Hand-over note after the visit to the city parks department.

Their visitor stations are short of volunteers. They want a humanoid service robot on a wheeled base, with a head, two arms and five-finger hands. It greets people, points the way and hands out leaflets, bottles and small parcels. They and two sister cities would take 100 a year.

What it must do:
- Carry 1.5 kg in each hand and reach at least 650 mm from the shoulder.
- Stand between 1.45 and 1.85 m tall, and bring its shoulders down at least 150 mm for seated visitors.
- Turn on the spot behind the counter, in an aisle 800 mm wide, and move sideways along it while facing the public.
- Keep up with a stroll, 1 m/s, and stop within 1 m from its top speed.
- Climb 1 in 12 ramps. The ground is smooth paving.
- Work 6 hours on a charge.
- Use their existing dock: 48 V, 10 A, two tongues 70 mm apart and 115 mm above the ground, with the robot's back to the wall.
- Weigh 70 kg if we can. Their van lift ends at 90 kg.

It works under a canopy, but drips and spilled drinks will run down it. Children will lean on it and put fingers everywhere, so ISO 13482 applies. A bystander behind it and an attendant some metres away must both be able to stop it. It should wear the volunteers' red and show the station's name.

They will pay about 85,000 euros, so parts and assembly must stay under 45,000.

We assemble, wire and test in house, with a small machine shop. Our regular suppliers offer casting, moulding, forging, extrusion, sheet metal, welding, thermoforming, several kinds of printing, gear cutting, circuit boards, sewing and the usual finishes.

---

**A small base under long arms**

The aisle sizes the base. I take 552 × 478 mm over the bumper with round corners, which sweeps a 653 mm circle. Moving sideways rules out two driven wheels with castors. Wheels with slanted rollers could do it, but bare rollers pick up grit. So there are four 140 mm hub-motor wheels, each steered, 360 × 284 mm apart.

Each wheel gives 6 N m / 0.07 m = 86 N, so 343 N together. With payload I count 83 kg: a 1 in 12 ramp takes 68 N and 1 m/s² another 83 N. At 990 degrees/s the wheels run 1.21 m/s. Turning a standing wheel against its own scrub takes about 204 N × 0.8 × 0.02 m = 3 N m, twice that on the most loaded wheel, and the steering servo is rated 12.

Why 83 kg when the aim is 70? I keep 70 kg as the specified mass, but adding up the units gives about 80, so I size everything with that. Much of it is low on purpose: a 6 mm steel chassis plate, a 5 mm steel floor plate, and the battery between them, 72 to 160 mm above the ground.

**Coming down to a seated visitor**

A telescopic column with a hinge on top would need one drive fewer. But its slide has to be sealed against drinks and grit, its cables need a chain, and when the trunk bows nothing moves back to balance it. I choose a folding leg with ankle, knee and hip, 422 mm and 250 mm between axes. With the ankle at 26 degrees, the knee at 90 and the hip at 60, the shoulders drop 422 × (1 − cos 26°) + 250 × (1 − cos 64°) = 183 mm and the trunk stays within 4 degrees of upright.

The three drives are rated 168 N m and peak at 372. In the crouch some 30 kg sits about 0.25 m behind the knee, which is 74 N m. In the worst loaded pose I estimate that ankle and knee go over the rating, but stay under the peak. The controller stays out of such poses anyway, because they would tip the robot. It leans the ankle only while the knee folds back, and keeps the centre of mass 80 mm inside the wheels. The ankle's hard stops only keep the shank off the deck.

The shank is a 70 × 70 × 4 mm aluminium box tube. At 372 N m it sees 372,000 / 22,000 mm³ = 17 MPa, about twice that at the edges of its screw holes. Two 10 mm dowels, 42 mm apart, locate each end plate. The ankle plate is 20 mm aluminium. The knee plate is steel, because the thigh's fork leaves it only 10 mm. The right thigh plate is bolted to both drives; the left one rides on two ball bearings, so side loads there don't hang on one output bearing, as they do at the ankle.

**Eighteen joints in four sizes**

Leg, waist and arms need 18 joints, which makes 1,800 a year. Finished actuators would eat the budget, so I buy strain wave sets, output bearings and frameless motors and turn the housings ourselves. With shafts, tubes and rings that makes 12,600 turned parts a year; whether our small shop has the hours is still to be worked out. One layout serves four sizes. Rated torque is motor × ratio × 0.75; for the leg that is 1.4 × 160 × 0.75 = 168 N m.

The arms, with the grip 632 mm from the shoulder:
- Shoulder: the payload asks 1.5 × 9.81 × 0.632 = 9.3 N m, the arm itself about 13. Rated 37.
- Upper-arm twist and elbow: about 10 N m with the forearm level. Rated 18.
- Forearm twist and wrist: 2.7 N m from the payload at 182 mm, about 1 from the hand. Rated 5.
- Waist: both loaded arms held out to one side are 45 N m out of balance, and half of that acts in a 30 degree bow. Rated 37, which is reached at 55 degrees, so the controller must bow less with such a load.

The neck uses two bought 3 N m servos; the head asks under 1. Each hand has six self-locking worm servos of 0.8 N m. A tendon bends each fingertip along with its knuckle, so a load at the end of a straight finger counts over 76 + 38 mm. That leaves 7 N a finger, and 28 N for four against a 15 N parcel.

**Metal inside, thin shells outside**

There are 46 different small covers and finger parts. That many moulds can't pay back at 100 sets a year, so these are sintered in PA12 and painted, the covers with 2 to 2.5 mm walls. Skirt, deck and trunk shells are too large to print cheaply, and the visor has to be seen through; they are vacuum formed, which asks for draft and one open side. Arm brackets are milled from aluminium angle instead of cast: no patterns, and the outer corner is already square. Plates are laser-cut, then their fits and threads are machined. The vest is sewn in red cloth, with an acrylic name board and badge.

**Cables, drinks and fingers**

One 6 mm bundle climbs from the power unit through the hollow ankle, knee, hip and waist to the chest board. Each arm continues with 4 mm cable, then 2.4 mm past the elbow, from driver to driver. Nothing loops outside for a child to pull.

Whatever runs down the leg meets a sealed cap on the ankle's rear bore and leaves through four 12 mm drains in the chassis. The boxes there are sealed to IP65.

A stop button between the shoulder blades, 1,290 mm up, a radio stop and the bumper all open one safety relay. The wheels brake at 1 m/s², so 1.2² / 2 = 0.72 m from full speed. Brakes close in leg, waist, shoulders and elbows.

**Building and opening it**

Joint modules are built and tested first. The ankle stand goes onto the chassis as one unit, then the wheels, then the battery tray from below, then electronics, skirt and deck. Knee, thigh and pelvis follow. Each arm is finished on its own trunk plate before the two plates meet the waist plate. Neck, computer, trunk shells, vest and head close it. Later, the battery slides out through a hatch on the left once its plug is pulled and one stop unscrewed. The knee and hip drivers are reached by taking off the thigh's left lid and plate, then an idler cap.

**Check against the note**

- Payload 1.5 kg a hand: met on rated torque in the arms. In the leg it holds only in the poses the controller allows.
- Reach, 650 mm: met at the fingertips, 745 mm; a parcel in the palm gets to 632. If the parcel must reach 650, which we have to ask, the forearm must grow by 18 mm.
- Height, 1,450 to 1,850 mm: met, 1,654 mm.
- Shoulders down 150 mm: met, 183 mm; with both loaded hands held out I estimate the centre of mass 50 mm ahead of the middle, where 100 is allowed.
- Turning in 800 mm: met, 653 mm with the arms hanging; to be checked again with the wheels further apart. Sideways travel: met, since the wheels steer to 100 degrees, at up to 0.3 m/s.
- Speed, 1 m/s: met, 1.2 m/s. Stopping within 1 m: not shown. Braking takes 0.72 m, which leaves 0.28 / 1.2 = 0.23 s for radio, relay and drivers; their delays must be added up.
- Ramp: met on wheel force, 151 N of 343. The leg must be straight there, since braking downhill takes 1 + 9.81 / 12 = 1.8 m/s²: in the worst bow wheels lift at 1.4, upright at 2.2. Above 1 in 50, about the paving's drainage fall, where it takes 1.2, the base controller halts, straightens the leg and locks it so.
- Six hours: 1,440 Wh allows 240 W. I estimate 197 W; to be tested.
- Dock: met for the contacts' places, 70 mm apart and 115 mm up. Two questions for the parks department: do the tongues reach 10 mm over the bumper, and does the dock give the 13 × 4.2 = 54.6 V that fills our battery? If they don't reach, the contacts must stand out further; if it gives less, the power unit needs a step-up charger.
- Mass: the 70 kg aim is probably missed by 10 kg. Lighter plates would let it tip sooner; will the parks department take 80 to 90 kg? As drawn it keeps the 90 kg limit by estimate; with a wider base and scanners that is open, and to be weighed.
- Stop for the bystander: met by the button on the back. For the attendant only the radio receiver is in; the hand-held sender is bought separately and still to be chosen, its range to be tested.
- Red: met, the vest. The station's name: the board is there, but its lettering isn't in the model yet.
- Drips: to be tested. ISO 13482: missed while leaning children can tip it, the base can catch toes and the elbow a hand; the rest to be tested.
- Cost, under 45,000 euros: not shown; parts and assembly hours have yet to be priced. Our own joint modules, no injection moulds and no castings serve it.

What I accept, or must still change:
- A steady sideways push at the shoulder of 80 × 9.81 × 0.142 / 1.335 = 83 N lifts two wheels, and with both loaded arms out to that side (83 × 9.81 × 0.142 − 45) / 1.335 = 53 N does, so the need to bear leaning children is missed above that; a wider base would cure it, at the price of room in the aisle. The wheels must stand further apart both ways, since 10 kg of ballast, up to the lift's limit, would add only 10 × 9.81 × 0.142 / 1.335 = 10 N; how hard children lean, and whether the aisle leaves room for that, are still to be worked out.
- The wheels have no springs, so rough paving is out.
- The bumper has only 7 mm of overtravel and toes fit under it, so the base must halt 0.3 m short of people. Safety-rated scanners must force that halt in its path, on the wheels alone so that the arms keep their power, at extra cost, except at a safely limited 0.08 m/s for docking and for turning in the aisle. The bumper must sit too low for toes, yet clear the ramps: at a ramp's foot its nose, 96 mm ahead of the axle, needs 96 / 12 = 8 mm, and at the top a longer wheelbase asks more under its sides. Its height, and where the scanners look out of the skirt, are still to be worked out with the wheel spacing.
- Forearm twist, wrists and neck have no brakes and sink after a stop. How fast with 1.5 kg in the hand, and what that can pinch, must be worked out; they may need brakes.
- The elbow can trap a hand as it closes. At 100 degrees the crook takes only 26 mm, so a child's fist would already be gripped; at 60 it still takes 98. So past 60 degrees it slows and backs off, at an estimated 135 N. A soft switch edge must line the crook and back the elbow off at a touch; its section and the way for its wires are still to be worked out, and the force, and the bend this costs, are to be tested.

I haven't put these changes into the model that follows. Wheel spacing, scanners, bumper and elbow edge hold up its release.

design.py (build123d, millimetres) builds the pieces and their assembly, and ends with product, the parts list, where each made piece names the folder of its shop programs. Part 1 of 5:

FILE: design.py
"""Wheeled humanoid service robot: four steered wheels, a folding leg, a waist, a neck, two seven-axis arms and five-finger hands.

x is forward, y the robot's left. Arm and hand pieces are drawn for the left side, hanging, about their link's axis.
"""
import functools
import math
from collections import defaultdict
from dataclasses import dataclass

from build123d import *
from build123d.topology import SkipClean


# ---- Screws and fits
PITCH = {2: 0.4, 2.5: 0.45, 3: 0.5, 4: 0.7, 5: 0.8, 6: 1.0, 8: 1.25, 10: 1.5}
CLEAR = {2: 2.4, 2.2: 2.6, 2.5: 2.9, 2.9: 3.4, 3: 3.4, 4: 4.5, 5: 5.5, 6: 6.6, 8: 9}
COUNTERBORE = {2: 4.3, 2.2: 4.8, 2.5: 5.2, 2.9: 6.2, 3: 6.2, 4: 8.2, 5: 9.5, 6: 11}
LENGTHS = (4, 5, 6, 8, 10, 12, 14, 16, 18, 20, 22, 25, 30, 35, 40, 45, 50)
CAP, BUTTON, PAN, TAPPING = "ISO4762", "ISO7380", "ISO7045", "TAPPING"
HEADS = {  # across, high
    CAP: {2: (3.8, 2), 2.5: (4.5, 2.5), 3: (5.5, 3), 4: (7, 4), 5: (8.5, 5), 6: (10, 6), 8: (13, 8)},
    BUTTON: {2.5: (4.7, 1.4), 3: (5.7, 1.65), 4: (7.6, 2.2), 5: (9.5, 2.75), 6: (10.5, 3.3)},
    PAN: {2: (4, 1.6)},
    TAPPING: {2.2: (4.2, 1.8), 2.9: (5.5, 2.4)},
}
SLIP, PRESS, SQUEEZE, BOND, LEAD_IN = 0.04, 0.02, 0.4, 0.06, 0.3  # on the diameter, off or on the shaft; chamfer
PILOT_H, SPIGOT_H, DOWEL_H, DOWEL_PLAY = 1.5, 3, 3, 0.1
SLIDE, PIN_ROOM, REAM_STOCK = 0.02, 1, 0.2  # a hole that a dowel or a bearing slides into is G7; room under a pressed dowel; what the drill leaves for the reamer
REGISTER = 0.01  # play of the spigots that centre a strain wave set, H6 on h5
WALL, ARM_WALL, HAND_WALL, SEAM, SEAT = 2.5, 2.2, 2.0, 0.3, 2.5  # covers: walls, gap between two, floor under a screw's head


# ---- Joint modules: z runs from the output face to the rear
@dataclass(frozen=True)
class Drive:
    size: int
    d: float
    length: float
    flange_d: float
    out_pcd: float
    out_m: float
    out_n: int
    out_pilot: float
    rear_pcd: float
    rear_m: float
    rear_pilot: float
    cable: float
    ratio: int
    rated: float
    peak: float

    dowel = property(lambda s: math.ceil(s.out_m * 0.7))


@dataclass(frozen=True)
class Module(Drive):
    bearing_w: float
    cup_room: float
    spline_z: float
    spline_w: float
    spline_pcd: float
    spline_m: float
    spline_screw: float
    pitch_d: float
    boss_d: float
    boss_t: float
    boss_pcd: float
    boss_m: float
    boss_n: int
    boss_bore: float
    stator_d: float
    stack: float
    winding: float
    gap_d: float
    rotor_bore: float
    motor_nm: float
    journal: float
    ball_d: float
    ball_w: float
    tube_d: float
    tube_wall: float
    floor_t: float
    own_m: float
    brake_l: float
    brake_nm: float
    board_d: float
    board_pcd: float
    board_m: float
    pins: tuple  # dowels: diameter, length at the circular spline, length at the rear, and how far those stand out
    seal: tuple  # outside, width
    washer: tuple  # sheet, free height, fitted height, N
    wire: float  # a phase lead, over its insulation
    lead_slot: tuple  # passes the motor's plug
    magnet_d: float
    code_bore: float
    mouths: tuple  # radii at which the bus's inlet, its outlet and the motor's socket open
    brake_socket: tuple  # its place on the driver board

    spline_d = property(lambda s: s.d - 4)
    spline_end = property(lambda s: s.spline_z + s.spline_w)
    lip = property(lambda s: s.spline_w / 2 - 0.5)
    boss_z = property(lambda s: s.bearing_w + 0.8)
    front_z = property(lambda s: s.spline_end + 1.4)
    wall_z = property(lambda s: s.front_z + s.ball_w)
    stack_z = property(lambda s: s.wall_z + 0.6 + s.winding)
    rear_z = property(lambda s: s.stack_z + s.stack + 1.5)
    spigot_z = property(lambda s: s.stack_z + s.stack + s.winding + 0.7)
    split_z = property(lambda s: s.spigot_z + 2)
    floor_z = property(lambda s: s.spigot_z + s.floor_t)
    ring_z = property(lambda s: s.floor_z + s.brake_l + 0.3)
    shaft_end = property(lambda s: s.ring_z + CODE_HUB)
    magnet_z = property(lambda s: s.shaft_end + 0.3)
    board_z = property(lambda s: s.ring_z + 4.2)
    nose_d = property(lambda s: s.journal - 0.5)
    flat_x = property(lambda s: s.nose_d / 2 - 0.04 * s.journal)
    tail_d = property(lambda s: s.journal - 1 if s.brake_l else s.journal)  # the shaft's rear end, and its thread
    tail_flat = property(lambda s: s.tail_d / 2 - 0.04 * s.journal)
    hub_z = property(lambda s: s.floor_z + 0.3)
    hub_flats = property(lambda s: s.journal + 2)
    nut_z = property(lambda s: s.ring_z - 5 if s.brake_l else s.rear_z + s.ball_w)
    nut_d = property(lambda s: s.journal + 1.6)
    thread_z = property(lambda s: s.nut_z + (s.shaft_end - s.nut_z) / 3)  # ahead of it the nut's bore is plain, and centres it
    code_d = property(lambda s: min(s.board_pcd - 2 * s.board_m - 1, s.code_bore + 12))
    tube_z = property(lambda s: s.boss_z - 2.5)
    track_d = property(lambda s: s.tube_d - SLIDE)
    cord = property(lambda s: 0.5 if s.size < 17 else 1)
    guide_t = property(lambda s: 4 if s.size < 17 else 6)
    seat_d = property(lambda s: s.ball_d + SLIDE)
    pocket_z = property(lambda s: s.rear_z + s.ball_w + s.washer[2])
    pin_z = property(lambda s: s.length + s.pins[3] - s.pins[2])
    shaft_bore = property(lambda s: s.tube_d + 0.5)
    bush_d = property(lambda s: s.tube_d + 1)
    brake_screw = property(lambda s: 14 if s.size > 20 else 10)
    brake_seat = property(lambda s: s.spigot_z + s.brake_screw)
    room_d = property(lambda s: s.rear_pilot - 3)
    lead_r = property(lambda s: min(s.room_d, s.stator_d - 3) / 2 - s.lead_slot[1] / 2 - 0.8)


# rated: the motor's torque through the reducer at 75 %, or less; peak: what the reducer bears
SIZE_11 = Module(11, d=44, length=52, flange_d=27, out_pcd=21, out_m=2.5, out_n=4, out_pilot=12, rear_pcd=38.5, rear_m=2.5, rear_pilot=33.5, cable=2.4, ratio=100, rated=5, peak=11,
                 bearing_w=8, cup_room=30.5, spline_z=19, spline_w=5, spline_pcd=35, spline_m=2.5, spline_screw=25, pitch_d=28, boss_d=19, boss_t=2, boss_pcd=14, boss_m=2, boss_n=8, boss_bore=9,
                 stator_d=32, stack=8, winding=3, gap_d=21, rotor_bore=14, motor_nm=0.07, journal=10, ball_d=15, ball_w=4, tube_d=7, tube_wall=0.5,
                 floor_t=3.3, own_m=2, brake_l=0, brake_nm=0, board_d=29.5, board_pcd=24, board_m=2,
                 pins=(2, 8, 12, 3), seal=(11, 2), washer=(0.15, 1.2, 0.6, 10), wire=0.9, lead_slot=(7, 3.5), magnet_d=13, code_bore=15, mouths=(12, 7.5, 9.2), brake_socket=())
SIZE_17 = Module(17, d=64, length=75, flange_d=43, out_pcd=35, out_m=3, out_n=6, out_pilot=18, rear_pcd=57, rear_m=3, rear_pilot=50, cable=4, ratio=100, rated=18, peak=54,
                 bearing_w=11, cup_room=48, spline_z=27, spline_w=6.5, spline_pcd=54, spline_m=3, spline_screw=35, pitch_d=43.2, boss_d=29, boss_t=2.5, boss_pcd=21, boss_m=4, boss_n=6, boss_bore=13,
                 stator_d=50, stack=8, winding=4, gap_d=35, rotor_bore=26, motor_nm=0.25, journal=15, ball_d=21, ball_w=4, tube_d=10, tube_wall=1,
                 floor_t=3.6, own_m=2.5, brake_l=9, brake_nm=0.3, board_d=46, board_pcd=38, board_m=2.5,
                 pins=(3, 10, 26, 4), seal=(14, 3), washer=(0.2, 1.8, 1, 15), wire=1.4, lead_slot=(12, 4), magnet_d=19, code_bore=22, mouths=(14.7, 12, 14.7), brake_socket=(11.4, -2.2))
SIZE_20 = Module(20, d=74, length=83, flange_d=50, out_pcd=41, out_m=4, out_n=6, out_pilot=20, rear_pcd=66.5, rear_m=4, rear_pilot=59, cable=4, ratio=100, rated=37, peak=82,
                 bearing_w=12, cup_room=56, spline_z=30, spline_w=7.5, spline_pcd=62, spline_m=3, spline_screw=35, pitch_d=50.8, boss_d=32, boss_t=2.5, boss_pcd=24, boss_m=4, boss_n=8, boss_bore=13,
                 stator_d=60, stack=10, winding=4.5, gap_d=43, rotor_bore=33, motor_nm=0.5, journal=15, ball_d=21, ball_w=4, tube_d=10, tube_wall=1,
                 floor_t=3.6, own_m=2.5, brake_l=9, brake_nm=0.6, board_d=46, board_pcd=38, board_m=2.5,
                 pins=(3, 10, 28, 4), seal=(14, 3), washer=(0.2, 1.8, 1, 15), wire=1.4, lead_slot=(12, 4), magnet_d=19, code_bore=22, mouths=(14.7, 12, 14.7), brake_socket=(11.4, -2.2))
SIZE_32 = Module(32, d=114, length=106, flange_d=80, out_pcd=62, out_m=6, out_n=6, out_pilot=32, rear_pcd=102, rear_m=6, rear_pilot=90, cable=6, ratio=160, rated=168, peak=372,
                 bearing_w=16, cup_room=90, spline_z=37, spline_w=12, spline_pcd=100, spline_m=5, spline_screw=50, pitch_d=81.3, boss_d=52, boss_t=4, boss_pcd=40, boss_m=6, boss_n=10, boss_bore=24,
                 stator_d=85, stack=13, winding=6, gap_d=62, rotor_bore=51, motor_nm=1.4, journal=25, ball_d=37, ball_w=7, tube_d=18, tube_wall=1,
                 floor_t=4.8, own_m=4, brake_l=13, brake_nm=2, board_d=78, board_pcd=64, board_m=3,
                 pins=(6, 18, 35, 6), seal=(24, 3), washer=(0.4, 2.6, 1.4, 50), wire=2.6, lead_slot=(16, 6), magnet_d=29, code_bore=32, mouths=(30, 21.5, 29.3), brake_socket=(22, -7))
NECK_SERVO = Drive(0, d=44, length=40, flange_d=27, out_pcd=21, out_m=2.5, out_n=4, out_pilot=12, rear_pcd=36, rear_m=2.5, rear_pilot=24, cable=3, ratio=36, rated=3, peak=7)
BOARD_T, BOARD_TURN, LEAD_HOLE, LEAD_ANGLE, BEND = 1.6, 30, 3.5, -60, 3.2  # a cable bends round 3.2 diameters
INLET_ANGLE, OUTLET_ANGLE, PIN_ANGLE = 180, 60, 112.5  # the two rear dowels are not opposite, so a module fits its link one way only
BRANCH_AT = (25, 12.5)  # the mouth of the fused socket on a leg's driver: outward and sideways, beside the inlet
CODE_HUB, CODE_T, MAGNET_T, TUBE_BUSH_L, BUSH_PLAY, LEAD_ROOM = 1, 0.4, 1.5, 6, 0.08, 0.7
NUT_PITCH, TUBE_LEAD_IN = 0.5, (1, 15)  # the lead-in: length, degrees
DISC_Z, DISC_T, DISC_AIR, DISC_PLAY = 1, 2, 0.1, 0.1  # the brake's disc: over the floor, thick, air on each face when released, play on its hub

# ---- Base
SKIRT_L, SKIRT_W, SKIRT_R, SKIRT_Z, SKIRT_DRAFT, SKIRT_T, SKIRT_CREASE = 532, 458, 84, 72, 5.5, 3.2, 9
BUMPER_Z, BUMPER_H, BUMPER_OUT, BUMPER_NOSE = 56, 15, 10, 6  # it stands out beyond the skirt's rim, switches in its first 3 and gives the rest as overtravel; a flush band would need a floating skirt
RAIL_IN, RAIL_T, RAIL_GAP = 7, 4, 1  # the bumper's rail: inside the rim, thick, between its halves
HATCH_W, HATCH_TOP, HATCH_R, HATCH_LAP, HATCH_T, INSERT_D = 160, 165, 5, 20, 3, 4  # the battery's way out, on the left side
DECK_Z, DECK_T, DECK_RUN_Z, DECK_ROUND = 322, 3.5, 250, 18
DECK_TOP, DECK_FOOT, DECK_EDGE = (-208, 195, 172, 50), (-278, 263, 240, 76), (-245.5, 248, 208.5, 64)  # rear, front, half width, corner
TROUGH_Z, TROUGH_FLOOR, TROUGH_TOP = 284, (110, 300, 52, 14), (70, 340, 92, 30)
LEG_SLOT, SKIRT_OPENING = (-72, 145, 81, 42), (-222, 228, 188, 50)
LEG_WELL, WELL_LIP, WELL_GAP = (-67, 142, 77.5, 39), 4, 1.5  # lines the slot, and leaves a finger's room ahead of the leaning shank
DECK_POSTS = [(x, y) for x in (-110, 55) for y in (-156, 156)]
WINDOW_Z, WINDOW_H, WINDOW_TOP, WINDOW_FOOT, WINDOW_R, WINDOW_LIP = 229, 64, 200, 152, 22, 6
LIDAR_AT, LIDAR_Z, LIDAR_W, LIDAR_H, LIDAR_DOME = (128, -132), 293, 65, 60, 44
REAR_LIDAR_AT = (-140, 108)  # sees what the leg hides from the front one
DRAIN_AT, DRAIN_D = (108, 78), 12  # what runs down the leg leaves the chassis here, clear of battery and floor plate
WHEEL_D, WHEEL_W, WHEEL_X, WHEEL_Y, AXLE_D, AXLE_FLATS, AXLE_L = 140, 45, 180, 142, 10, 8, 84
CHASSIS_Z, CHASSIS_T, CHASSIS, CHASSIS_EARS = 168, 6, (-238, 238, 198, 58), ((502, 40), (80, 428))
BATTERY_LEAD, BATTERY_LEAD_HOLE, BATTERY_LEAD_D = (58, 180), 20, 7
FLOOR_Z, FLOOR_T, FLOOR_ARMS = 67, 5, (200, 112)  # widths of the arms to the sides, and to front and rear
CHASSIS_POSTS = [(-88, -175), (88, -175), (-88, 175), (88, 175), (-200, 0), (200, 0)]
FORK_Z, FORK_LOW, FORK_T, FORK_GAP, FORK_W, AXLE_SLOT = 160, 56, 4, 50, 50, 8.1
STEER_D, STEER_H, STEER_PCD, STEER_OUT_D, STEER_OUT_PCD = 76, 46, 64, 44, 32
BATTERY, BATTERY_PLAY, BATTERY_STOP = (150, 312, 88), 1, (16, 20, 6)  # the stop: diameter, length, screw
STRAP_T, STRAP_W, STRAP_Y, FOAM_T, FOAM_GAP = 1.5, 25, 115, 3, 2
BOXES = {"Wheel driver": ((118, 72, 36), (-13, 156)), "Power unit": ((140, 72, 48), (-28, -128)),
         "Base controller": ((80, 130, 30), (-143, 0)), "Safety relay": ((45, 110, 24), (155, 0)),
         "Brake resistor": ((44, 72, 22), (-210, -62)), "Radio stop receiver": ((44, 72, 22), (-210, 62))}  # size, place
BOX_EAR, BRACKET_T, MAST_T, CAMERA = 12, 2, 3, (18, 90, 25)
REAR_PANEL_Z, SWITCH_Y, CONTACT_Z, CONTACT_Y = 228, 70, 115, 35
STOP_HOLE, SWITCH_HOLE, CONTACT_HOLE = 22.3, 19.2, 16.2

# ---- Leg and trunk
ANKLE_Z, KNEE_Z, HIP_Z = 250, 672, 922
CORE_W, CORE_WALL, CORE_Z, LEG_PLATE_T, ANKLE_T, PEDESTAL_T, PEDESTAL_L = 70, 4, (325, 580), 10, 20, 18, 144
ANKLE_RANGE, ANKLE_STOP = (-1, 26), (20, 40)  # at either end a flat of the ankle plate, from and to so far from the axis, comes down on the pedestal
CAP_T, CAP_SPIGOT, CAP_CORD, CAP_SCREW, CAP_GROMMET = 3, 8, 3, (4, 10), (30, 14)  # the ankle's cap; its grommet: under the axis, hole
CORE_M, CORE_BOLT_X, CORE_BOLT_Z, ANKLE_JOINT, KNEE_JOINT, NUT_PLATE, CORE_PIN = 8, 21, 22, 358, 546, (60, 64, 12), (10, 24)  # where the plates are screwed to the core
THIGH_PLATE_R, WEB_T, WEB_Z, WEB_BOLTS = 50, 12, (762, 838), (772, 800, 828)
IDLER, IDLER_T, IDLER_NOTCH, IDLER_LEAD = (25, 37, 7), 3, 12, 0.8  # bearing 6805, its cap's flange and notches, its bore's chamfer
SHANK_SEAM, SHANK_TOP_R, SHANK_TOP_W, RELIEF, RELIEF_ANGLE = 394, 60.5, 97, 68, 27
# Rows of a sculpted cover: z, x from, x to, y from, y to, fullness (2 is an ellipse)
FOOT_ROWS = [(300, -65, 65, -74.5, 74.5, 3.6), (320, -65, 65, -74.5, 74.5, 3.6), (393.7, -58, 58, -67, 67, 3.6)]
FOOT_DRUM, FOOT_LOW = (97, 76, 32), 268  # round about the ankle, so that its gap in the deck never opens: radius, half width, edge
FOOT_SLOT = (84, 6, 327, 57)  # blind, across the front above the deck: width, height, its z, its floor's x
SHANK_ROWS = [(394, -58, 58, -67, 67, 3.6), (465, -55, 56, -62, 62, 3.6), (545, -55, 56, -61, 61, 3.6), (605, -60, 60, -63, 63, 3.8),
              (640, -62, 62, -67, 67, 4.6), (680, -62, 62, -84, 84, 5), (740, -62, 62, -90, 90, 5)]
THIGH_W, KNEE_R, HIP_R, THIGH_EDGE, FORK_W_KNEE, LID_Y = 176, 61, 68, 14, 99, 73
# Roof of the thigh's fork, from the knee. At the back it stays 25 from the shank at full bend, and comes down square to the shank's top, so that nothing is drawn in
KNEE_ROOF, KNEE_GUARD_X, KNEE_GAP, KNEE_BLEND = 87, -6, [(46, 64), (70, 136), (90, 136)], 36
CHEEK_SCREW = (38, -25)
LID_RIBS, RIB_END = (-40, -22, 22, 40), 45
PELVIS_RISE, PELVIS_R, PELVIS_TOP = 83, 63, 1078
TRUNK_T, TRUNK_D, NECK_PLATE_Z, NECK_NOTCH = 8, 120, 1345, 78
ARM_SOCKET, COMPUTER_SOCKET, FAN_SOCKET, SOCKET_IN = 24, 30, 7, 10  # on the chest board: three from its middle, one from its edge
TRUNK_Z, TRUNK_DRAFT, STANDOFF, VENT_W = (1032, 1405), 5, 25, 6
TRUNK_ROWS = [(1005, -82, 85, -95, 95, 2.4), (1100, -94, 96, -110, 110, 2.8), (1180, -104, 102, -123, 123, 3.2), (1260, -108, 102, -131, 131, 3.4),
              (1335, -102, 94, -132, 132, 3.6), (1368, -92, 82, -131, 131, 3.4), (1390, -72, 59, -124, 124, 3), (1405, -46, 42, -99, 99, 2.4), (1418, -22, 24, -70, 70, 2.2)]
COMPUTER, COMPUTER_Z, COMPUTER_HOLES, CHEST_BOARD, SPEAKER_AT = (28, 108, 112), 1205, 90, (104, 100), (92, 1295)
FAN_Z, FAN_W, FAN_T, FAN_HOLES, EXHAUST_X = 1200, 60, 15, 50, -96  # one fan blows on the computer's fins, the other out through the back
STOP_AT, STOP_EYELET = (-99, 1290), 46  # between the shoulder blades, through a hole in the vest

# ---- Vest
CLOTH_T, VEST_W, VEST_FOLD, HEM_Z, NECKLINE = 1.5, 276, 4, 797, {1: 1411, -1: 1438}  # neckline: front, back
VEST_ROWS = [(790, -100, 160, -134, 134, 3.2), (960, -111, 148, -135, 135, 3.3), (1100, -123, 131, -135, 135, 3.4), (1200, -128, 122, -136, 136, 3.6),
             (1270, -126, 117, -144, 144, 3.8), (1335, -118, 110, -150, 150, 3.8), (1370, -108, 96, -150, 150, 3.6), (1394, -96, 62, -148, 148, 3),
             (1404, -86, 48, -122, 122, 2.5), (1410, -76, 44, -76, 76, 2.2), (1420, -66, 43, -56, 56, 2.1), (1446, -56, 42, -48, 48, 2)]
COLLAR_ROWS = [(-6, -86, 100, -87, 87, 2.3), (16, -78, 88, -72, 72, 2.2), (38, -70, 73, -52, 52, 2.1)]
COLLAR_H, COLLAR_FRONT, COLLAR_Z, COLLAR_TILT = 29, 66, 1417, 20
CARD_T, HEM_W, ZIP_W = 3, 18, 8
# Cut-out cards on the chest: x, z and lean, then the rounded patches (y, z, wide, high, corner) that make the outline
CARDS = {"Name board": ((117, 1268, 5), [(-12, 0, 250, 104, 16), (57, 58, 30, 40, 14), (94, 54, 30, 40, 14), (124, -20, 44, 56, 20), (-38, -58, 46, 40, 19)]),
         "Badge": ((129.5, 1130, 6), [(4, 36, 54, 44, 21), (0, 8, 80, 50, 24), (6, -30, 72, 54, 22)])}

# ---- Head
NECK_PITCH_Z, NECK_R, NECK_TOP = 1490, 36, 1464
HEAD_ROWS = [(1432, -30, 72, -46, 46, 2.2), (1450, -58, 81, -58, 58, 2.2), (1483, -88, 87, -72, 72, 2.2), (1520, -101, 91, -80, 80, 2.2), (1560, -103, 93, -82, 82, 2.1)]
CROWN_Z, JAW = 1654, ((-80, 1484), (70, 1438))
VISOR_LINE, VISOR_BEND = [(-85, 1668), (52, 1548), (44, 1420)], 12
STRIP_Z, STRIP_W = (1553, 1624), 5
FACE_PLATE_X, FACE_PLATE_T, FACE_PLATE_TOP, HEAD_CAMERA, EYE_Y, EYE_Z = 36, 4, 1592, (22, 72, 18), 24, 1580
FACE_SCREW_Y, SKULL_SCREW_Z, SKULL_WEB_T, SKULL_WEB = 14, (1538, 1568), 2, (20, -20, 1495, 1680)  # the webs fan out from x above and x below, to two heights behind the head
TONGUE_LAP, TONGUE_W, TONGUE_Z = 6, 30, 1520  # three tongues of the shell lie under the visor's edge
CARRIER_W, CARRIER_Z, CARRIER_BOND = 84, (1490, 1534), 0.1  # bonded inside the visor, under the camera's view

# ---- Arm
SHOULDER_Z, SHOULDER_Y, A1_Y = 1335, 192, 134
A2_X, A3_Z, UPPER_ARM, ELBOW_IN, A5_Z, FOREARM, WRIST, HAND_Z = 41, -58, 250, 7.5, -50, 200, 47, -34
SHOULDER_T, UPPER_T, YOKE_T, CROSS_T, BRACKET_THIN, YOKE_W, SUNK = 10, 12, 10, 6, 5, 31, 4  # SUNK: counterbores for the output's screws
ELBOW_T, FOREARM_T = (12, 10), (10, 6)  # the two long links: the foot on the output, the blade that carries the next module
SPINE_DEPTH, SPINE_FLOOR = 20, 6  # they are deep channels between their joints
ELBOW_SPINE, FOREARM_SPINE = (4, 74, 10, (16, 54, 24)), (30, 66, 13, (14, 54, 20))  # from the corner: start of its taper, its end, half its width there, its pocket (from, to, wide)
BARREL_R, BARREL_X, COLLAR_R, CHEEK_R, CHEEK_X = 42, (-57.5, 17), 31, 44, 58
UPPER_ROWS = [(-131.5, -40, 40, -41, 41, 2.4), (-95, -42, 47, -41, 41, 2.7), (-59, -46, 58, -42, 42, 3.6), (-28, -48, 58.5, -42.5, 42.5, 3.8), (-6, -48, 56, -42, 42, 3.8)]
LOWER_ROWS = [(-246, -34, 34, -39, 39, 3.2), (-205, -36, 36, -40, 39, 2.8), (-165, -38, 38, -40, 40, 2.5), (-132.5, -40, 40, -41, 41, 2.4)]
BARREL_SEAM = (12, 1.2, 0.8)  # sets off the barrel's rear rim: from its end, wide, deep
ELBOW_R, ELBOW_Y, SPINE_W, FOLD = 35.5, (-51, 34.5), 46, (17.5, 32)  # FOLD: the scoops that let the elbow close, degrees from each limb
ELBOW_ROWS = [(-99.5, -39, 39, -39, 39, 2.2), (-75, -38, 38, -46, 36.5, 2.8), (-50, -36, 36, -50.5, 34, 4.4), (-10, -32, 32, -50.5, 33.5, 4.4)]
SLEEVE_SCREW = (29, -92)  # y and z of the two that join the elbow's covers
FOREARM_ROWS = [(-228, -34, 34, -37, 37, 5), (-185, -34.5, 34.5, -37.5, 37.5, 3.8), (-150, -37, 37, -38, 38, 2.6), (-100.5, -39, 39, -39, 39, 2.2)]
TONGUE_R, TONGUE_GAP, NOTCH, WRIST_R, WRIST_X = 25, 65.6, 19, 25, (-36.5, 25)
CUFF_R, CUFF_X, CUFF_Z = 19, 35.5, -20.5
CUFF_ROWS = [(-37.7, -26, 28, -25.5, 25.5, 2.3), (-28, -29, 31, -26, 26, 2.8), (-18, -32, 32, -26, 26, 3.4)]
HAND_PCD, HAND_BORE, HAND_FLANGE, HAND_PIN = 31.5, 20, 40, (2.5, 8)

# ---- Hand: from the wrist's last axis, fingers toward -z, thumb toward +x, back toward +y
HAND_ROWS = [(-163, -41, 41, -7, 23, 5), (-125, -41, 41, -9, 23, 5), (-100, -38, 38, -13, 23.5, 3.8), (-80, -30, 30, -20, 24.5, 2.9),
             (-60, -25.5, 25.5, -24, 25.5, 2.4), (-38, -26, 26, -25.5, 25.5, 2.3)]
PALM_T, PALM_Y, PALM_SPLIT, PAD_Z = 4, 14, 4, -104
PALM_OUTLINE = [(-34, 16), (-68, 16), (-86, 20), (-96, 20), (-110, 32), (-124, 34.5), (-162, 34.5)]  # z, half width
PALM_SCREWS = [(-8, -74), (8, -74), (-19.5, -157.5), (19.5, -157.5)]
KNUCKLE_Z, FINGER_PITCH, FINGER_W, FINGER_T, PHALANX, FINGERTIP, THUMB_TIP = -172, 19.5, 16.5, 15, 38, 38, 46
SERVO_W, SERVO_T, SERVO_BODY, TANG = 9, 13, (16, 15, 4), (11, 3.6, 12.4)  # the neck; the body: wide, high, corner; the tangs: length, width, span
SERVO_L, SERVO_NECK, SERVO_HOLES = {"Finger": 62, "Thumb": 46}, {"Finger": 19, "Thumb": 10}, (14, 4)  # the holes: from the knuckle, from the end
DRUM_W, CORD_Z, TENDON_D, ELASTIC_D, ELASTIC_Y, TENDON_SCREW, KNOT_X = 7, 1.4, 0.6, 1, 5.2, 22, 17
THUMB_AT, THUMB_ROOT, THUMB_ANGLE, METACARPAL, PAD_T = (29, -92), (19, -2), 48, 47, 1.5
PIN_D, PIN_L, PIN_HOLE, PIN_FREE = 2, 16, 1.95, 2.3
BUTTON_Y, BUTTON_Z, BUTTON_D = 20.6, -57, 10
FLUTE = (4, 9, 0.8)  # between the knuckles on the hand's back: diameter, length, depth
NAIL_SLOT, NAIL_SLOT_AT = (14, 4), (-24.6, -54)  # across the seam at the side of the heel: its floor's x, and z

# ---- Pose and travel of each arm's axes: shoulder pitch, roll, twist, elbow, forearm twist, wrist yaw, wrist pitch
POSE = {-1: (29, 25, 11, 100, 50, 6, 6), 1: (6, 8, 12, 74, 85, 12, 19)}
HAND_POSE = {-1: (32, 45, 15), 1: (36, 70, 27)}  # fingers, thumb swing, thumb
ARM_RANGE = ((-60, 170), (-10, 130), (-90, 90), (0, 130), (-90, 90), (-45, 45), (-45, 45))
ARM_SPEED = (120, 120, 150, 150, 180, 180, 180)

# ---- Worked out from the above
X, Y, Z = Vector(1, 0, 0), Vector(0, 1, 0), Vector(0, 0, 1)
UP, DOWN = (Align.CENTER, Align.CENTER, Align.MIN), (Align.CENTER, Align.CENTER, Align.MAX)
FAR = 600
SKIRT_RIM = (-SKIRT_L / 2, SKIRT_L / 2, SKIRT_W / 2, SKIRT_R)
CHASSIS_TOP, FLOOR_TOP = CHASSIS_Z + CHASSIS_T, FLOOR_Z + FLOOR_T
DECK_POST, CHASSIS_POST = (12, DECK_Z - DECK_T - SKIRT_T - CHASSIS_TOP, 4), (16, CHASSIS_Z - FLOOR_TOP, 6)  # diameter, length, thread
CORE_Y = CORE_W / 2
THIGH_Y = SIZE_32.length - CORE_Y
WAIST_Z = HIP_Z + PELVIS_RISE + SIZE_20.length
TRUNK_Y = A1_Y - SIZE_20.length
SHOULDER_HOLE, NECK_HOLE = SIZE_20.d + 2, 2 * NECK_R + 3
NECK_YAW_Z = NECK_PLATE_Z + TRUNK_T + NECK_SERVO.length
A3_OUT, A5_OUT = A3_Z - SIZE_17.length, A5_Z - SIZE_11.length
A4_Y, WRIST_HALF = SIZE_17.length / 2, SIZE_11.length / 2
TENDON_R = (SERVO_T + TENDON_D + 0.1) / 2
TENDON_SLANT = math.degrees(math.asin(2 * TENDON_R / PHALANX))
SERVO_BELLY = SERVO_T / 2 - SERVO_BODY[1]
FINGER_Y, SPINE_Y = PALM_Y - SERVO_T / 2, ELBOW_Y[1] - ELBOW_IN + 0.6


# ======================================================================== Features and sketches that many pieces use
def frame(at, z=Z, x=None):
    """A place whose z points along z."""
    z = Vector(z)
    return Plane(origin=tuple(at), z_dir=z, x_dir=x or (Y if abs(z.X) > 0.9 else X - z * z.X)).location


def circle_of(pcd, count, start=0.0, z=0.0, out=Z):
    """Places on a bolt circle."""
    turns = [math.radians(start + 360 * k / count) for k in range(count)]
    return [frame((pcd / 2 * math.cos(t), pcd / 2 * math.sin(t), z), out) for t in turns]


def holes(places, d, depth):
    """Holes that go in at each place, against its z."""
    with Locations(*places):
        Cylinder(d / 2, depth, align=DOWN, mode=Mode.SUBTRACT)


def tapped(places, m, reach):
    """Blind threads for screws that reach so far in."""
    holes(places, m, reach + 2 * PITCH[m])
    holes(places, m - PITCH[m], reach + 5 * PITCH[m])


def reamed(places, d, reach):
    """Blind holes for dowels that are pressed so far in."""
    holes(places, d, reach + PIN_ROOM)
    holes(places, d - REAM_STOCK, reach + 2 * PIN_ROOM)


def lead_in(places, d, size):
    """Breaks the mouths of bores."""
    with Locations(*places):
        Cone(d / 2 - size, d / 2 + size, 2 * size, align=DOWN, mode=Mode.SUBTRACT)


def threads(places, m, depth):
    """The same threads, as a bought unit lists them."""
    return [{"male": False, "d": m, "pitch": PITCH[m], "from": list(p.position), "to": list((p * Pos(0, 0, -depth)).position)} for p in places]


def screw_length(grip, m, reach=1.5):
    return next(n for n in LENGTHS if n >= grip + reach * m - 0.3)


def chamfered(points):
    """A turned outline (r, z); a third number breaks that corner."""
    out = []
    for before, here, after in zip(points[-1:] + points[:-1], points, points[1:] + points[:1]):
        if len(here) == 2:
            out.append(here)
            continue
        for other in (before, after):
            part = here[2] / math.dist(other[:2], here[:2])
            out.append((here[0] + (other[0] - here[0]) * part, here[1] + (other[1] - here[1]) * part))
    return out


def polygon(points, radius=0.0):
    area = sum(a[0] * b[1] - a[1] * b[0] for a, b in zip(points, points[1:] + points[:1]))
    with BuildSketch() as sketch:
        Polygon(*(points if area > 0 else points[::-1]), align=None)
        if radius:
            fillet(sketch.vertices(), radius)
    return sketch.sketch


def turned(points):
    """Revolves an outline (r, z) about z."""
    revolve(Plane.XZ * polygon(chamfered(points)), Axis.Z)


def ring(bore, d, z0, z1, edge=LEAD_IN):
    turned([(bore / 2, z0, edge), (d / 2, z0, edge), (d / 2, z1, edge), (bore / 2, z1, edge)] if edge else [(bore / 2, z0), (d / 2, z0), (d / 2, z1), (bore / 2, z1)])


def block(x, y, z):
    """A box between two values on each axis; None runs far out both ways."""
    low, high = zip(*(sorted(pair or (-4 * FAR, 4 * FAR)) for pair in (x, y, z)))
    return Solid.make_box(*(b - a for a, b in zip(low, high)), Plane(low))


def rod(d, at, way, length):
    return Solid.make_cylinder(d / 2, length, Plane(origin=tuple(at), z_dir=way))


def across(sketch, y0, y1):
    """A sketch in x and z, drawn out from y0 to y1."""
    return Solid.extrude(Plane.XZ.offset(-y0) * sketch.face(), Y * (y1 - y0))


def along(sketch, x0, x1):
    """A sketch in y and z, drawn out from x0 to x1."""
    return Solid.extrude(Plane.YZ.offset(x0) * sketch.face(), X * (x1 - x0))


def rounded_edges(solid, axis, radius, ends=(0, -1)):
    """The rims of a prism's end faces, rounded."""
    faces = solid.faces().filter_by(axis).sort_by(axis)
    return solid.fillet(radius, [e for k in ends for e in faces[k].edges()])


def plan(sizes, z=0.0, inset=0.0):
    """A rounded rectangle (rear, front, half width, corner) at a height."""
    rear, front, half, corner = sizes
    with BuildSketch(Plane.XY.offset(z)) as sketch:
        with Locations(((rear + front) / 2, 0)):
            RectangleRounded(front - rear - 2 * inset, 2 * (half - inset), corner - inset)
    return sketch.sketch


def belt(*circles):
    """The outline that a belt takes round circles (x, y, radius), given anticlockwise; radius 0 is a corner."""
    normals = []
    for a, b in zip(circles, circles[1:] + circles[:1]):
        normals.append(math.atan2(b[1] - a[1], b[0] - a[0]) - math.acos((a[2] - b[2]) / math.dist(a[:2], b[:2])))
    on = lambda c, t: Vector(c[0] + c[2] * math.cos(t), c[1] + c[2] * math.sin(t))
    edges = []
    for k, c in enumerate(circles):
        before, after = normals[k - 1], normals[k]
        if c[2]:
            edges.append(Edge.make_three_point_arc(on(c, before), on(c, before + (after - before) % math.tau / 2), on(c, after)))
        edges.append(Edge.make_line(on(c, after), on(circles[(k + 1) % len(circles)], after)))
    return Face(Wire(edges))


def evenly(rows, count):
    """Rows at even steps, on curves that pass through the given ones and never overshoot them."""
    steps = [math.hypot(b[0] - a[0], max(abs(v - u) for u, v in zip(a[1:5], b[1:5]))) for a, b in zip(rows, rows[1:])]
    rates = [[(v - u) / h for u, v in zip(a, b)] for a, b, h in zip(rows, rows[1:], steps)]
    slopes = [rates[0], *([2 * p * q / (p + q) if p * q > 0 else 0 for p, q in zip(a, b)] for a, b in zip(rates, rates[1:])), rates[-1]]
    out = []
    for i in range(count):
        s, k = i * sum(steps) / (count - 1), 0
        while k < len(steps) - 1 and s > steps[k]:
            s, k = s - steps[k], k + 1
        t, h = s / steps[k], steps[k]
        out.append([(1 + 2 * t) * (1 - t) ** 2 * a + t * (1 - t) ** 2 * h * p + t * t * (3 - 2 * t) * b + t * t * (t - 1) * h * q
                    for a, b, p, q in zip(rows[k], rows[k + 1], slopes[k], slopes[k + 1])])
    return out


def skin(rows, wall=0.0, ends=(1.0, 1.0), count=10, around=32, folds=None):
    """A smooth solid along z through rows. With wall: the room inside it, which runs on past each end by ends (less than 0 closes it)."""
    grid = []
    for z, x0, x1, y0, y1, n in evenly(rows, count):
        line = []
        for k in range(around):
            c, s = math.cos(t := math.tau * (k + around / 8) / around), math.sin(t)
            r = (abs(c) ** n + abs(s) ** n) ** (-1 / n)
            point = Vector((x0 + x1 + (x1 - x0) * c * r) / 2, (y0 + y1 + (y1 - y0) * s * r) / 2, z)
            line.append(point + folds(point) if folds else point)
        grid.append(line)
    if wall:
        normal = lambda i, k: (grid[i][(k + 1) % around] - grid[i][k - 1]).cross(grid[min(i + 1, count - 1)][k] - grid[max(i - 1, 0)][k]).normalized()
        inner = [[p - normal(i, k) * wall for k, p in enumerate(line)] for i, line in enumerate(grid)]
        for i, z in ((0, rows[0][0] - ends[0]), (-1, rows[-1][0] + ends[1])):
            inner[i] = [Vector(p.X, p.Y, z) for p in inner[i]]
        grid = inner
    return Solid.make_loft([Wire([Edge.make_spline(line, periodic=True, parameters=list(range(around + 1)))]) for line in grid])


def cover(outer, room, keep, screws=(), m=2.5, cuts=(), bosses=()):
    """What lies in keep of a hollow form. At each of screws a boss comes down from the wall to the metal, with a sunk hole."""
    posts = [place * Solid.make_cylinder(COUNTERBORE[m] / 2 + 1.3, FAR / 3) for place in screws] + list(bosses)
    sunk = [place * rod(CLEAR[m], (0, 0, 0), Z, SEAT).fuse(rod(COUNTERBORE[m], (0, 0, SEAT), Z, FAR / 3)) for place in screws]
    with BuildPart() as shell, SkipClean():
        add(outer, clean=False)
        add(keep.fuse(*posts) if posts else keep, clean=False, mode=Mode.INTERSECT)
        add(room.cut(*posts) if posts else room, clean=False, mode=Mode.SUBTRACT)
        for cut in [*cuts, *sunk]:
            add(cut, clean=False, mode=Mode.SUBTRACT)
    return shell.part


def half(axis, side, at=0.0):
    """All that lies on one side of a seam."""
    span = (at + side * SEAM / 2, at + side * 4 * FAR)
    return block(*(span if k == axis else None for k in "xyz"))


def handed(part, side):
    with BuildPart() as piece:
        add(part if side > 0 else part.mirror(Plane.XZ), clean=False)
    return piece.part


def out_bolts(drive, z=0.0, out=Z):
    return circle_of(drive.out_pcd, drive.out_n, 180 / drive.out_n, z, out)


def rear_bolts(drive, z=0.0, out=Z):
    return circle_of(drive.rear_pcd, 4, 45, z, out)


def rear_pins(drive, z=0.0):
    """Two dowels run from the motor housing through the rear housing into the link, and carry the joint's torque."""
    return [place for k in (-1, 1) for place in circle_of(drive.rear_pcd, 1, k * PIN_ANGLE, z)]


def dowel(drive):
    """The pin in an output face that clocks the next link."""
    with Locations((drive.out_pcd / 2, 0, 0)):
        Cylinder(drive.dowel / 2, DOWEL_H - LEAD_IN, align=DOWN)
        with Locations((0, 0, LEAD_IN - DOWEL_H)):
            Cone(drive.dowel / 2 - LEAD_IN, drive.dowel / 2, LEAD_IN, align=DOWN)


def seat(drive, rear, at, keyhole=0.0):
    """In a sketch: the pilot bore, screw and dowel holes for a drive's rear or output face. The keyhole, toward -x of at, lets the cable pass the drive."""
    with Locations(at):
        Circle((drive.rear_pilot if rear else drive.out_pilot) / 2, mode=Mode.SUBTRACT)
        with Locations(*(rear_bolts(drive) if rear else out_bolts(drive))):
            Circle(CLEAR[drive.rear_m if rear else drive.out_m] / 2, mode=Mode.SUBTRACT)
        if not rear:
            with Locations((drive.out_pcd / 2, 0)):
                Circle((drive.dowel + DOWEL_PLAY) / 2, mode=Mode.SUBTRACT)
        elif drive.size:
            with Locations(*rear_pins(drive)):
                Circle((drive.pins[0] + SLIDE) / 2, mode=Mode.SUBTRACT)
        if keyhole:
            with Locations((-keyhole / 2, 0)):
                SlotOverall(keyhole, math.ceil(1.5 * drive.cable + 1), mode=Mode.SUBTRACT)


def lobe(reach, radius, half_width, flat):
    """One leg of a bracket: parallel from the corner as far as flat, then tangent to a round end about reach."""
    with BuildSketch() as sketch:
        add(polygon([(0, -half_width), (flat, -half_width), (flat, half_width), (0, half_width)]))
        add(belt((flat, half_width, 0), (flat, -half_width, 0), (reach, 0, radius)))
        if radius > half_width:
            fillet(sketch.vertices().filter_by(lambda v: abs(v.X - flat) < 1e-6), 8)
    return sketch.sketch


def leg(drive, rear, reach, half_width, flat, keyhole=0.0, extra=None, turn=0, rim=0.5):
    with BuildSketch() as sketch:
        add(lobe(reach, drive.d / 2 if rear else max(drive.flange_d / 2 + rim, min(half_width, drive.flange_d / 2 + 2)), half_width, flat))
        if extra:
            add(extra)
        seat(drive, rear, Pos(reach, 0) * Rot(0, 0, turn), keyhole)
    return sketch.sketch


def angle(thick, corner, way_a, leg_a, way_b, leg_b):
    """Two legs cut from one aluminium angle; thick is one size, or one for each. Each sketch has x along its leg, from the outer corner, and y along way_b x way_a."""
    thick_a, thick_b = thick if isinstance(thick, tuple) else (thick, thick)
    extrude(Plane(corner, way_a, way_b) * leg_a, thick_a, dir=way_b)
    extrude(Plane(corner, way_b, -way_a) * leg_b, thick_b, dir=way_a)


def long_link(thick, corner, foot, blade, spine):
    """An angle with its foot toward -y, whose hanging blade keeps the stock's whole depth as far as the next module."""
    taper, end, tip, (start, stop, wide) = spine
    outside, far = Plane(corner, -Z, Y), blade.bounding_box().max.Y
    angle(thick, corner, -Y, foot, -Z, blade)
    extrude(outside * (blade & belt((0, far, 0), (0, -far, 0), (taper, -far, 0), (end - 5, 5 - tip, 5), (end - 5, tip - 5, 5), (taper, far, 0))), SPINE_DEPTH, dir=-Y)
    extrude(outside * plan((start, stop, wide / 2, 6)), SPINE_DEPTH - SPINE_FLOOR, dir=-Y, mode=Mode.SUBTRACT)


def strip(points, thick, width):
    """Sheet that is folded along a centre line in x and z, with an inside radius of one thickness."""
    with BuildSketch() as section:
        with BuildLine():
            FilletPolyline(*points, radius=1.5 * thick)
        trace(line_width=thick)
    for face in section.faces():
        add(across(face, -width / 2, width / 2))


# ======================================================================== Standard parts
def make_screw(kind, m, length):
    d, high = HEADS[kind][m]
    crown = [(d / 2, high - 0.1 * m), (d / 2 - 0.1 * m, high)] if kind == CAP else [(d / 2, 0.15 * high), (0.42 * d, 0.6 * high), (0.27 * d, high)]
    tip = 0.8 * m if kind == TAPPING else 0.12 * m
    with BuildPart() as screw:
        turned([(0, -length), (m / 2 - min(tip, 0.4 * m), -length), (m / 2, tip - length), (m / 2, 0), (d / 2, 0), *crown, (0, high)])
        with BuildSketch(Plane.XY.offset(high)):
            RegularPolygon((0.48 if kind == CAP else 0.36) * m, 6 if kind in (CAP, BUTTON) else 4)
        extrude(amount=-0.55 * high, mode=Mode.SUBTRACT)
    return screw.part


def make_nut(m, flats, high):
    with BuildPart() as nut:
        with BuildSketch():
            RegularPolygon(flats / 2, 6, major_radius=False)
            Circle(m / 2, mode=Mode.SUBTRACT)
        extrude(amount=high)
    return nut.part


def make_lock_nut():
    with BuildPart() as nut:
        add(make_nut(AXLE_D, 16, 8.4))
        turned([(AXLE_D / 2, 8.4), (7.5, 8.4), (7.5, 11.4, 1.1), (AXLE_D / 2, 11.4)])
    return nut.part


def make_ring(bore, d, z0, z1, edge=LEAD_IN):
    with BuildPart() as part:
        ring(bore, d, z0, z1, edge)
    return part.part


def make_race(bore, d, width, outer):
    """One ring of a sealed ball bearing."""
    between = bore + 0.32 * (d - bore)
    return make_ring(between + 0.2, d, 0, width) if outer else make_ring(bore, between, 0, width)


def make_o_ring(bore, cord):
    with BuildPart() as seal:
        Torus((bore + cord) / 2, cord / 2)
    return seal.part


def make_pin(d, length):
    with BuildPart() as pin:
        Cylinder(d / 2, length, align=UP)
    return pin.part


def make_dowel(d, length):
    with BuildPart() as pin:
        Cylinder(d / 2, length, align=UP)
        chamfer(pin.edges().filter_by(GeomType.CIRCLE), d / 10)
    return pin.part


def make_wave_washer(bore, d, sheet, high):
    """Three waves, drawn at the fitted height."""
    wave, turns = (high - sheet) / 2, [math.radians(10 * k) for k in range(36)]
    rim = lambda r: Edge.make_spline([(r * math.cos(t), r * math.sin(t), wave + wave * math.cos(3 * t)) for t in turns], periodic=True)
    with BuildPart() as washer:
        extrude(Face.make_surface_from_curves(rim(bore / 2), rim(d / 2)), sheet, dir=Z)
    return washer.part


# ======================================================================== Joint module
def spline_bolts(s, z=0.0, out=Z):
    return circle_of(s.spline_pcd, 6, 30, z, out)


def spline_pins(s, z=0.0, out=Z):
    return circle_of(s.spline_pcd, 2, 0, z, out)


def boss_bolts(s, z=0.0):
    return circle_of(s.boss_pcd, s.boss_n, 0, z)


def own_bolts(s, z=0.0):
    return circle_of(s.rear_pcd, 2, 90, z)


def board_bolts(s, z=0.0):
    return circle_of(s.board_pcd, 3, 0, z)


def brake_bolts(s, z=0.0):
    return circle_of(s.board_pcd, 3, 30, z)


def floor_bolts(s, z=0.0):
    """The rear housing's floor carries the brake, or the driver where there is no brake."""
    return brake_bolts(s, z) if s.brake_l else board_bolts(s, z)


def lead_way(s, z, more=0.0):
    """The slot for the motor's plug and leads, larger by more on each side."""
    with BuildSketch(Plane(Rot(0, 0, LEAD_ANGLE) * Pos(s.lead_r, 0, z))) as slot:
        SlotOverall(*(size + 2 * more for size in s.lead_slot), rotation=90)
    return slot.sketch


def own_screw(s):
    """Length and seat of the two screws that hold the rear housing until the link is bolted on."""
    length = max(n for n in LENGTHS if s.split_z - 2 * s.own_m + n <= s.length - s.own_m - 0.2)
    return length, s.split_z - 2 * s.own_m + length


def make_output_outer(s):
    """Outer ring of the sealed crossed roller bearing. Its spigot carries the O-ring, squeezed by a fifth, inside the screws' circle."""
    w, spigot, seal = s.bearing_w, (s.cup_room - REGISTER) / 2, s.bearing_w + SPIGOT_H / 2
    root, low, high = s.cup_room / 2 - 0.8 * s.cord, seal - 0.7 * s.cord, seal + 0.7 * s.cord
    with BuildPart() as part:
        turned([(s.flange_d / 2 + 0.1, 1), (s.d / 2, 1, LEAD_IN), (s.d / 2, w), (spigot, w), (spigot, low), (root, low), (root, high), (spigot, high),
                (spigot, w + SPIGOT_H, LEAD_IN), (s.pitch_d / 2 + 0.4, w + SPIGOT_H), (s.pitch_d / 2 + 0.4, w), (s.flange_d / 2 + 0.1, w)])
        holes(spline_bolts(s, w), CLEAR[s.spline_m], w)
        holes(spline_bolts(s, 0, -Z), s.spline_m * 1.5 + 1.3, s.spline_end + 2 * s.spline_m - s.spline_screw)
    return part.part


def make_output_inner(s):
    """Inner ring of the same bearing: the output flange."""
    w, bore, pilot = s.bearing_w, s.tube_d / 2 - s.tube_wall, (s.out_pilot - SLIP) / 2
    with BuildPart() as part:
        turned([(bore, -PILOT_H, 0.5), (pilot, -PILOT_H, LEAD_IN), (pilot, 0), (s.flange_d / 2, 0, LEAD_IN), (s.flange_d / 2, w), (s.boss_d / 2, w), (s.boss_d / 2, s.boss_z),
                (s.boss_bore / 2, s.boss_z, LEAD_IN), (s.boss_bore / 2, s.tube_z), (bore, s.tube_z)])
        holes(out_bolts(s, 0, -Z), s.out_m, w - 1)
        holes(boss_bolts(s, s.boss_z), s.boss_m, w - 1)
        dowel(s)
    return part.part


def gear_housing_outline(s):
    top = s.spline_z + s.lip
    return [(s.cup_room / 2, s.bearing_w, LEAD_IN), (s.d / 2, s.bearing_w, LEAD_IN), (s.d / 2, top, LEAD_IN), (s.spline_d / 2, top, LEAD_IN), (s.spline_d / 2, s.spline_z), (s.cup_room / 2, s.spline_z)]


def make_gear_housing(s):
    with BuildPart() as part:
        turned(gear_housing_outline(s))
        holes(spline_bolts(s, s.spline_z), CLEAR[s.spline_m], s.spline_z)
    return part.part

def make_circular_spline(s):
    with BuildPart() as part:
        ring(s.pitch_d + 0.1, s.spline_d - REGISTER, s.spline_z, s.spline_end, 0.4)  # its fine teeth are drawn as a smooth face
        holes(spline_bolts(s, s.spline_end), CLEAR[s.spline_m], s.spline_w)
        holes(spline_pins(s, s.spline_end), s.pins[0] + SLIP, s.spline_w)  # its rim centres it; the dowels only take the torque
    return part.part


def make_flexspline(s):
    r, t, low = s.pitch_d / 2 - 0.15, 0.5, s.boss_z
    with BuildPart() as cup:
        turned([(s.boss_bore / 2, low), (r, low, 1.5), (r, s.spline_end), (r - t, s.spline_end), (r - t, low + t, 1.2), (s.boss_d / 2, low + t),
                (s.boss_d / 2, low + s.boss_t), (s.boss_bore / 2, low + s.boss_t, LEAD_IN)])
        holes(boss_bolts(s, low + s.boss_t), CLEAR[s.boss_m], s.boss_t)
    return cup.part


def hub_flat(bore, x, z0, z1):
    """The flat in a hub's bore, by which the rotor shaft drives it."""
    add(rod(bore + 0.5, (0, 0, z0), Z, z1 - z0) & block((x + SLIP / 2, FAR), None, None))


def make_wave_generator(s):
    """The collar on its front holds the lip seal."""
    r, hub, top, collar, low = s.pitch_d / 2 - 0.75, s.journal / 2 + 0.7, s.spline_end - 0.3, s.seal[0] / 2, s.spline_z - s.seal[1]
    with BuildPart() as plug:
        turned([(s.nose_d / 2, s.spline_z), (collar, s.spline_z), (collar, low, LEAD_IN), (collar + 2, low, LEAD_IN), (collar + 2, s.spline_z), (r, s.spline_z, LEAD_IN), (r, top, LEAD_IN),
                (0.88 * r, top), (0.88 * r, top - 1), (0.8 * r, top - 1), (0.8 * r, top), (hub, top), (hub, s.front_z), (s.nose_d / 2, s.front_z, LEAD_IN)])
        hub_flat(s.nose_d, s.flat_x, s.spline_z, s.front_z - LEAD_IN)
    return plug.part


def make_lip_seal(shaft, d, width):
    """Its lip points along -z, toward the grease, and is drawn as moulded."""
    r, rim = shaft / 2, d / 2 + 0.05
    with BuildPart() as seal:
        turned([(r - SQUEEZE / 2, -width + 0.5), (r + 0.2, -width + 0.2), (r + 0.6, -width + 0.3), (r + 0.9, -0.6), (rim - 0.7, -0.6), (rim - 0.7, -width), (rim, -width), (rim, 0, 0.2), (r + 0.5, 0)])
    return seal.part


def clamp_ring_outline(s):
    low, top, bore, spigot = s.boss_z + s.boss_t, s.boss_z + 2 * s.boss_t, s.tube_d / 2, (s.boss_bore - REGISTER) / 2
    return [(bore, s.boss_z - 2), (spigot, s.boss_z - 2, LEAD_IN), (spigot, low), (s.boss_d / 2, low, LEAD_IN), (s.boss_d / 2, top, LEAD_IN), (bore, top, LEAD_IN)]


def make_clamp_ring(s):
    with BuildPart() as part:
        turned(clamp_ring_outline(s))
        holes(boss_bolts(s, s.boss_z + 2 * s.boss_t), CLEAR[s.boss_m], s.boss_t)
    return part.part


def cable_tube_outline(s):
    (lead, degrees), bore, seat, top, end = TUBE_LEAD_IN, s.tube_d / 2 - s.tube_wall, (s.tube_d + PRESS) / 2, s.boss_z + 2 * s.boss_t, s.magnet_z + MAGNET_T
    return [(bore, s.tube_z), (seat - lead * math.tan(math.radians(degrees)), s.tube_z), (seat, s.tube_z + lead), (seat, top), (s.track_d / 2, top), (s.track_d / 2, end), (bore, end)]


def make_cable_tube(s):
    """Turns with the output: it keeps the cable off the rotor shaft and carries the output's encoder magnet.
    Its seat in the clamp ring and the track of lip seal and bush are plunge-ground to IT6, Ra 0.4."""
    with BuildPart() as tube:
        turned(cable_tube_outline(s))
    return tube.part


def motor_housing_outline(s):
    front, room = s.spline_end - s.lip, s.stator_d / 2 - 1.5
    return [(s.spline_d / 2, front, LEAD_IN), (s.d / 2, front, LEAD_IN), (s.d / 2, s.split_z, LEAD_IN), (s.stator_d / 2, s.split_z, LEAD_IN), (s.stator_d / 2, s.stack_z),
            (room, s.stack_z), (room, s.wall_z), (s.seat_d / 2, s.wall_z, LEAD_IN), (s.seat_d / 2, s.front_z), (s.ball_d / 2 - 1, s.front_z),
            (s.ball_d / 2 - 1, s.spline_end + 0.5), (s.pitch_d / 2 + 0.5, s.spline_end + 0.5), (s.pitch_d / 2 + 0.5, s.spline_end), (s.spline_d / 2, s.spline_end)]


def make_motor_housing(s):
    with BuildPart() as part:
        turned(motor_housing_outline(s))
        tapped(spline_bolts(s, s.spline_end, -Z), s.spline_m, 2 * s.spline_m)
        tapped(rear_bolts(s, s.split_z), s.rear_m, 1.5 * s.rear_m + 4.5)
        tapped(own_bolts(s, s.split_z), s.own_m, 2 * s.own_m)
        reamed(spline_pins(s, s.spline_end, -Z), s.pins[0], s.pins[1] / 2)
        reamed(rear_pins(s, s.split_z), s.pins[0], s.split_z - s.pin_z)
    return part.part


def make_stator(s):
    r, bore, low, high = (s.stator_d - BOND) / 2, s.gap_d / 2, s.stack_z, s.stack_z + s.stack
    with BuildPart() as part:
        turned([(bore, low), (bore + 1.3, low), (bore + 1.3, low - s.winding, 0.8), (r - 2, low - s.winding, 0.8), (r - 2, low), (r, low, LEAD_IN), (r, high), (r - 2, high),
                (r - 2, high + s.winding, 0.8), (bore + 1.3, high + s.winding, 0.8), (bore + 1.3, high), (bore, high)])
    return part.part


def make_rotor(s):
    return make_ring(s.rotor_bore, s.gap_d - 1, s.stack_z - 1, s.stack_z + s.stack + 1)


def rotor_shaft_outline(s):
    bore, nose, journal, shoulder, hub = s.shaft_bore / 2, (s.nose_d + 2 * PRESS) / 2, (s.journal + PRESS / 2) / 2, s.journal / 2 + 0.75, (s.rotor_bore - BOND) / 2
    low, high, behind, end, neck, tail = s.stack_z - 1, s.stack_z + s.stack + 1, s.rear_z + s.ball_w, s.shaft_end, (s.journal - SLIP) / 2, (s.tail_d - SLIDE) / 2
    steps = [(journal, behind), (neck, behind + 0.3), (neck, s.hub_z), (tail, s.hub_z)] if s.brake_l else [(journal, behind - 0.3), (tail, behind)]
    return [(bore, s.spline_z), (nose, s.spline_z, LEAD_IN), (nose, s.front_z), (journal, s.front_z + 0.3), (journal, s.wall_z), (shoulder, s.wall_z), (shoulder, low - 1),
            (hub + 1, low - 1), (hub + 1, low), (hub, low), (hub, high, LEAD_IN), (shoulder, high), (shoulder, s.rear_z), (journal, s.rear_z),
            *steps, (tail, end, LEAD_IN), (s.bush_d / 2, end, 0.2), (s.bush_d / 2, end - TUBE_BUSH_L), (bore, end - TUBE_BUSH_L - 0.25)]


def make_rotor_shaft(s):
    with BuildPart() as part:
        turned(rotor_shaft_outline(s))
        add(block((s.flat_x, FAR), None, (0, s.front_z)), mode=Mode.SUBTRACT)  # drives the wave generator
        if s.brake_l:
            add(block((s.tail_flat, FAR), None, (s.hub_z, FAR)), mode=Mode.SUBTRACT)  # takes the brake's torque
    return part.part


def tail_thread(s, male, origin=0.0):
    return [{"male": male, "d": s.tail_d, "pitch": NUT_PITCH, "from": [0, 0, s.shaft_end - origin], "to": [0, 0, s.thread_z - origin]}]


def shaft_nut_outline(s, core=0.0):
    """core: what stands in the bore before the thread is cut."""
    bore, foot, start = s.tail_d / 2, s.nut_z - s.ring_z, s.thread_z - s.ring_z
    inside = [(bore - core, CODE_HUB), (bore - core, start), (bore, start - core)] if core else [(bore, CODE_HUB)]
    return [(bore, foot, 0.2), (s.nut_d / 2, foot), (s.nut_d / 2, 0), (s.code_d / 2, 0), (s.code_d / 2, CODE_HUB), *inside]


def spanner_holes(s):
    return circle_of((s.nut_d + s.code_bore) / 2, 2, 90, CODE_HUB), 2 if s.brake_l else 1.2


def make_shaft_nut(s):
    """Clamps the brake's hub to the shaft's shoulder, or else the bearing's inner ring, and carries the code wheel on its flange.
    It is set with weak threadlocker, and comes off with a pin spanner."""
    with BuildPart() as nut:
        turned(shaft_nut_outline(s))
        holes(*spanner_holes(s), CODE_HUB)
    return nut.part


def washer_bore(s):
    """The wave washer bears on the outer ring only."""
    return round(s.journal + 0.4 * (s.ball_d - s.journal), 1)


def rear_housing_outline(s):
    hub, spigot, pilot, top = s.ball_d / 2 + 2, (s.stator_d - SLIP) / 2, (s.rear_pilot - SLIP) / 2, s.length + PILOT_H
    return [(s.seat_d / 2, s.rear_z, LEAD_IN), (hub, s.rear_z), (hub, s.spigot_z), (spigot, s.spigot_z, LEAD_IN), (spigot, s.split_z), (s.d / 2, s.split_z, LEAD_IN),
            (s.d / 2, s.length, LEAD_IN), (pilot, s.length), (pilot, top, LEAD_IN), (s.room_d / 2, top), (s.room_d / 2, s.floor_z), (washer_bore(s) / 2, s.floor_z),
            (washer_bore(s) / 2, s.pocket_z), (s.seat_d / 2, s.pocket_z)]


def make_rear_housing(s):
    with BuildPart() as part:
        turned(rear_housing_outline(s))
        holes(rear_bolts(s, s.length), CLEAR[s.rear_m], s.length)
        holes(own_bolts(s, s.length), CLEAR[s.own_m], s.length)
        holes(own_bolts(s, s.length), COUNTERBORE[s.own_m], s.length - own_screw(s)[1])
        holes(rear_pins(s, s.length), s.pins[0] + SLIDE, s.length)
        holes(floor_bolts(s, s.floor_z), s.board_m, s.floor_t)
        extrude(lead_way(s, s.spigot_z), s.floor_t, mode=Mode.SUBTRACT)
    return part.part


def make_lead_grommet(s):
    """Slit, so that it goes round the leads once their plug has passed the slot."""
    with BuildPart() as grommet:
        extrude(lead_way(s, s.spigot_z, 0.05), s.floor_t)
        extrude(lead_way(s, s.floor_z, 0.4), 0.6)
        extrude(lead_way(s, s.spigot_z, -0.7), s.floor_t + 0.6, mode=Mode.SUBTRACT)
        add(Rot(0, 0, LEAD_ANGLE) * block((0, s.lead_r), (-0.15, 0.15), None), mode=Mode.SUBTRACT)
    return grommet.part


def make_lead_bush(length):
    """Lines a hole of LEAD_HOLE, from its flange at z = 0."""
    r = LEAD_HOLE / 2 + 0.05
    with BuildPart() as bush:
        turned([(1.3, -length), (r, -length), (r, 0), (2.3, 0), (2.3, 0.6), (1.3, 0.6)])
    return bush.part


def make_cable_guide(s):
    """A slit rubber disc in the next link's pilot bore: it keeps the cable off the metal's edges."""
    with BuildPart() as guide:
        with BuildSketch():
            Circle((s.out_pilot + SQUEEZE) / 2)
            Circle(s.tube_d / 2 - s.tube_wall, mode=Mode.SUBTRACT)
            Rectangle(s.out_pilot, s.cable + 0.4, align=(Align.MAX, Align.CENTER), mode=Mode.SUBTRACT)
        extrude(amount=s.guide_t)
    return guide.part


def lead_notch(s):
    """Lets the motor's leads pass the rim of the brake or the driver; it opens along x."""
    length, width = s.lead_slot
    notch = block((s.lead_r - width / 2 - LEAD_ROOM, FAR), (-length / 2 - LEAD_ROOM, length / 2 + LEAD_ROOM), None)
    return notch.fillet(width / 2, notch.edges().filter_by(Axis.Z))
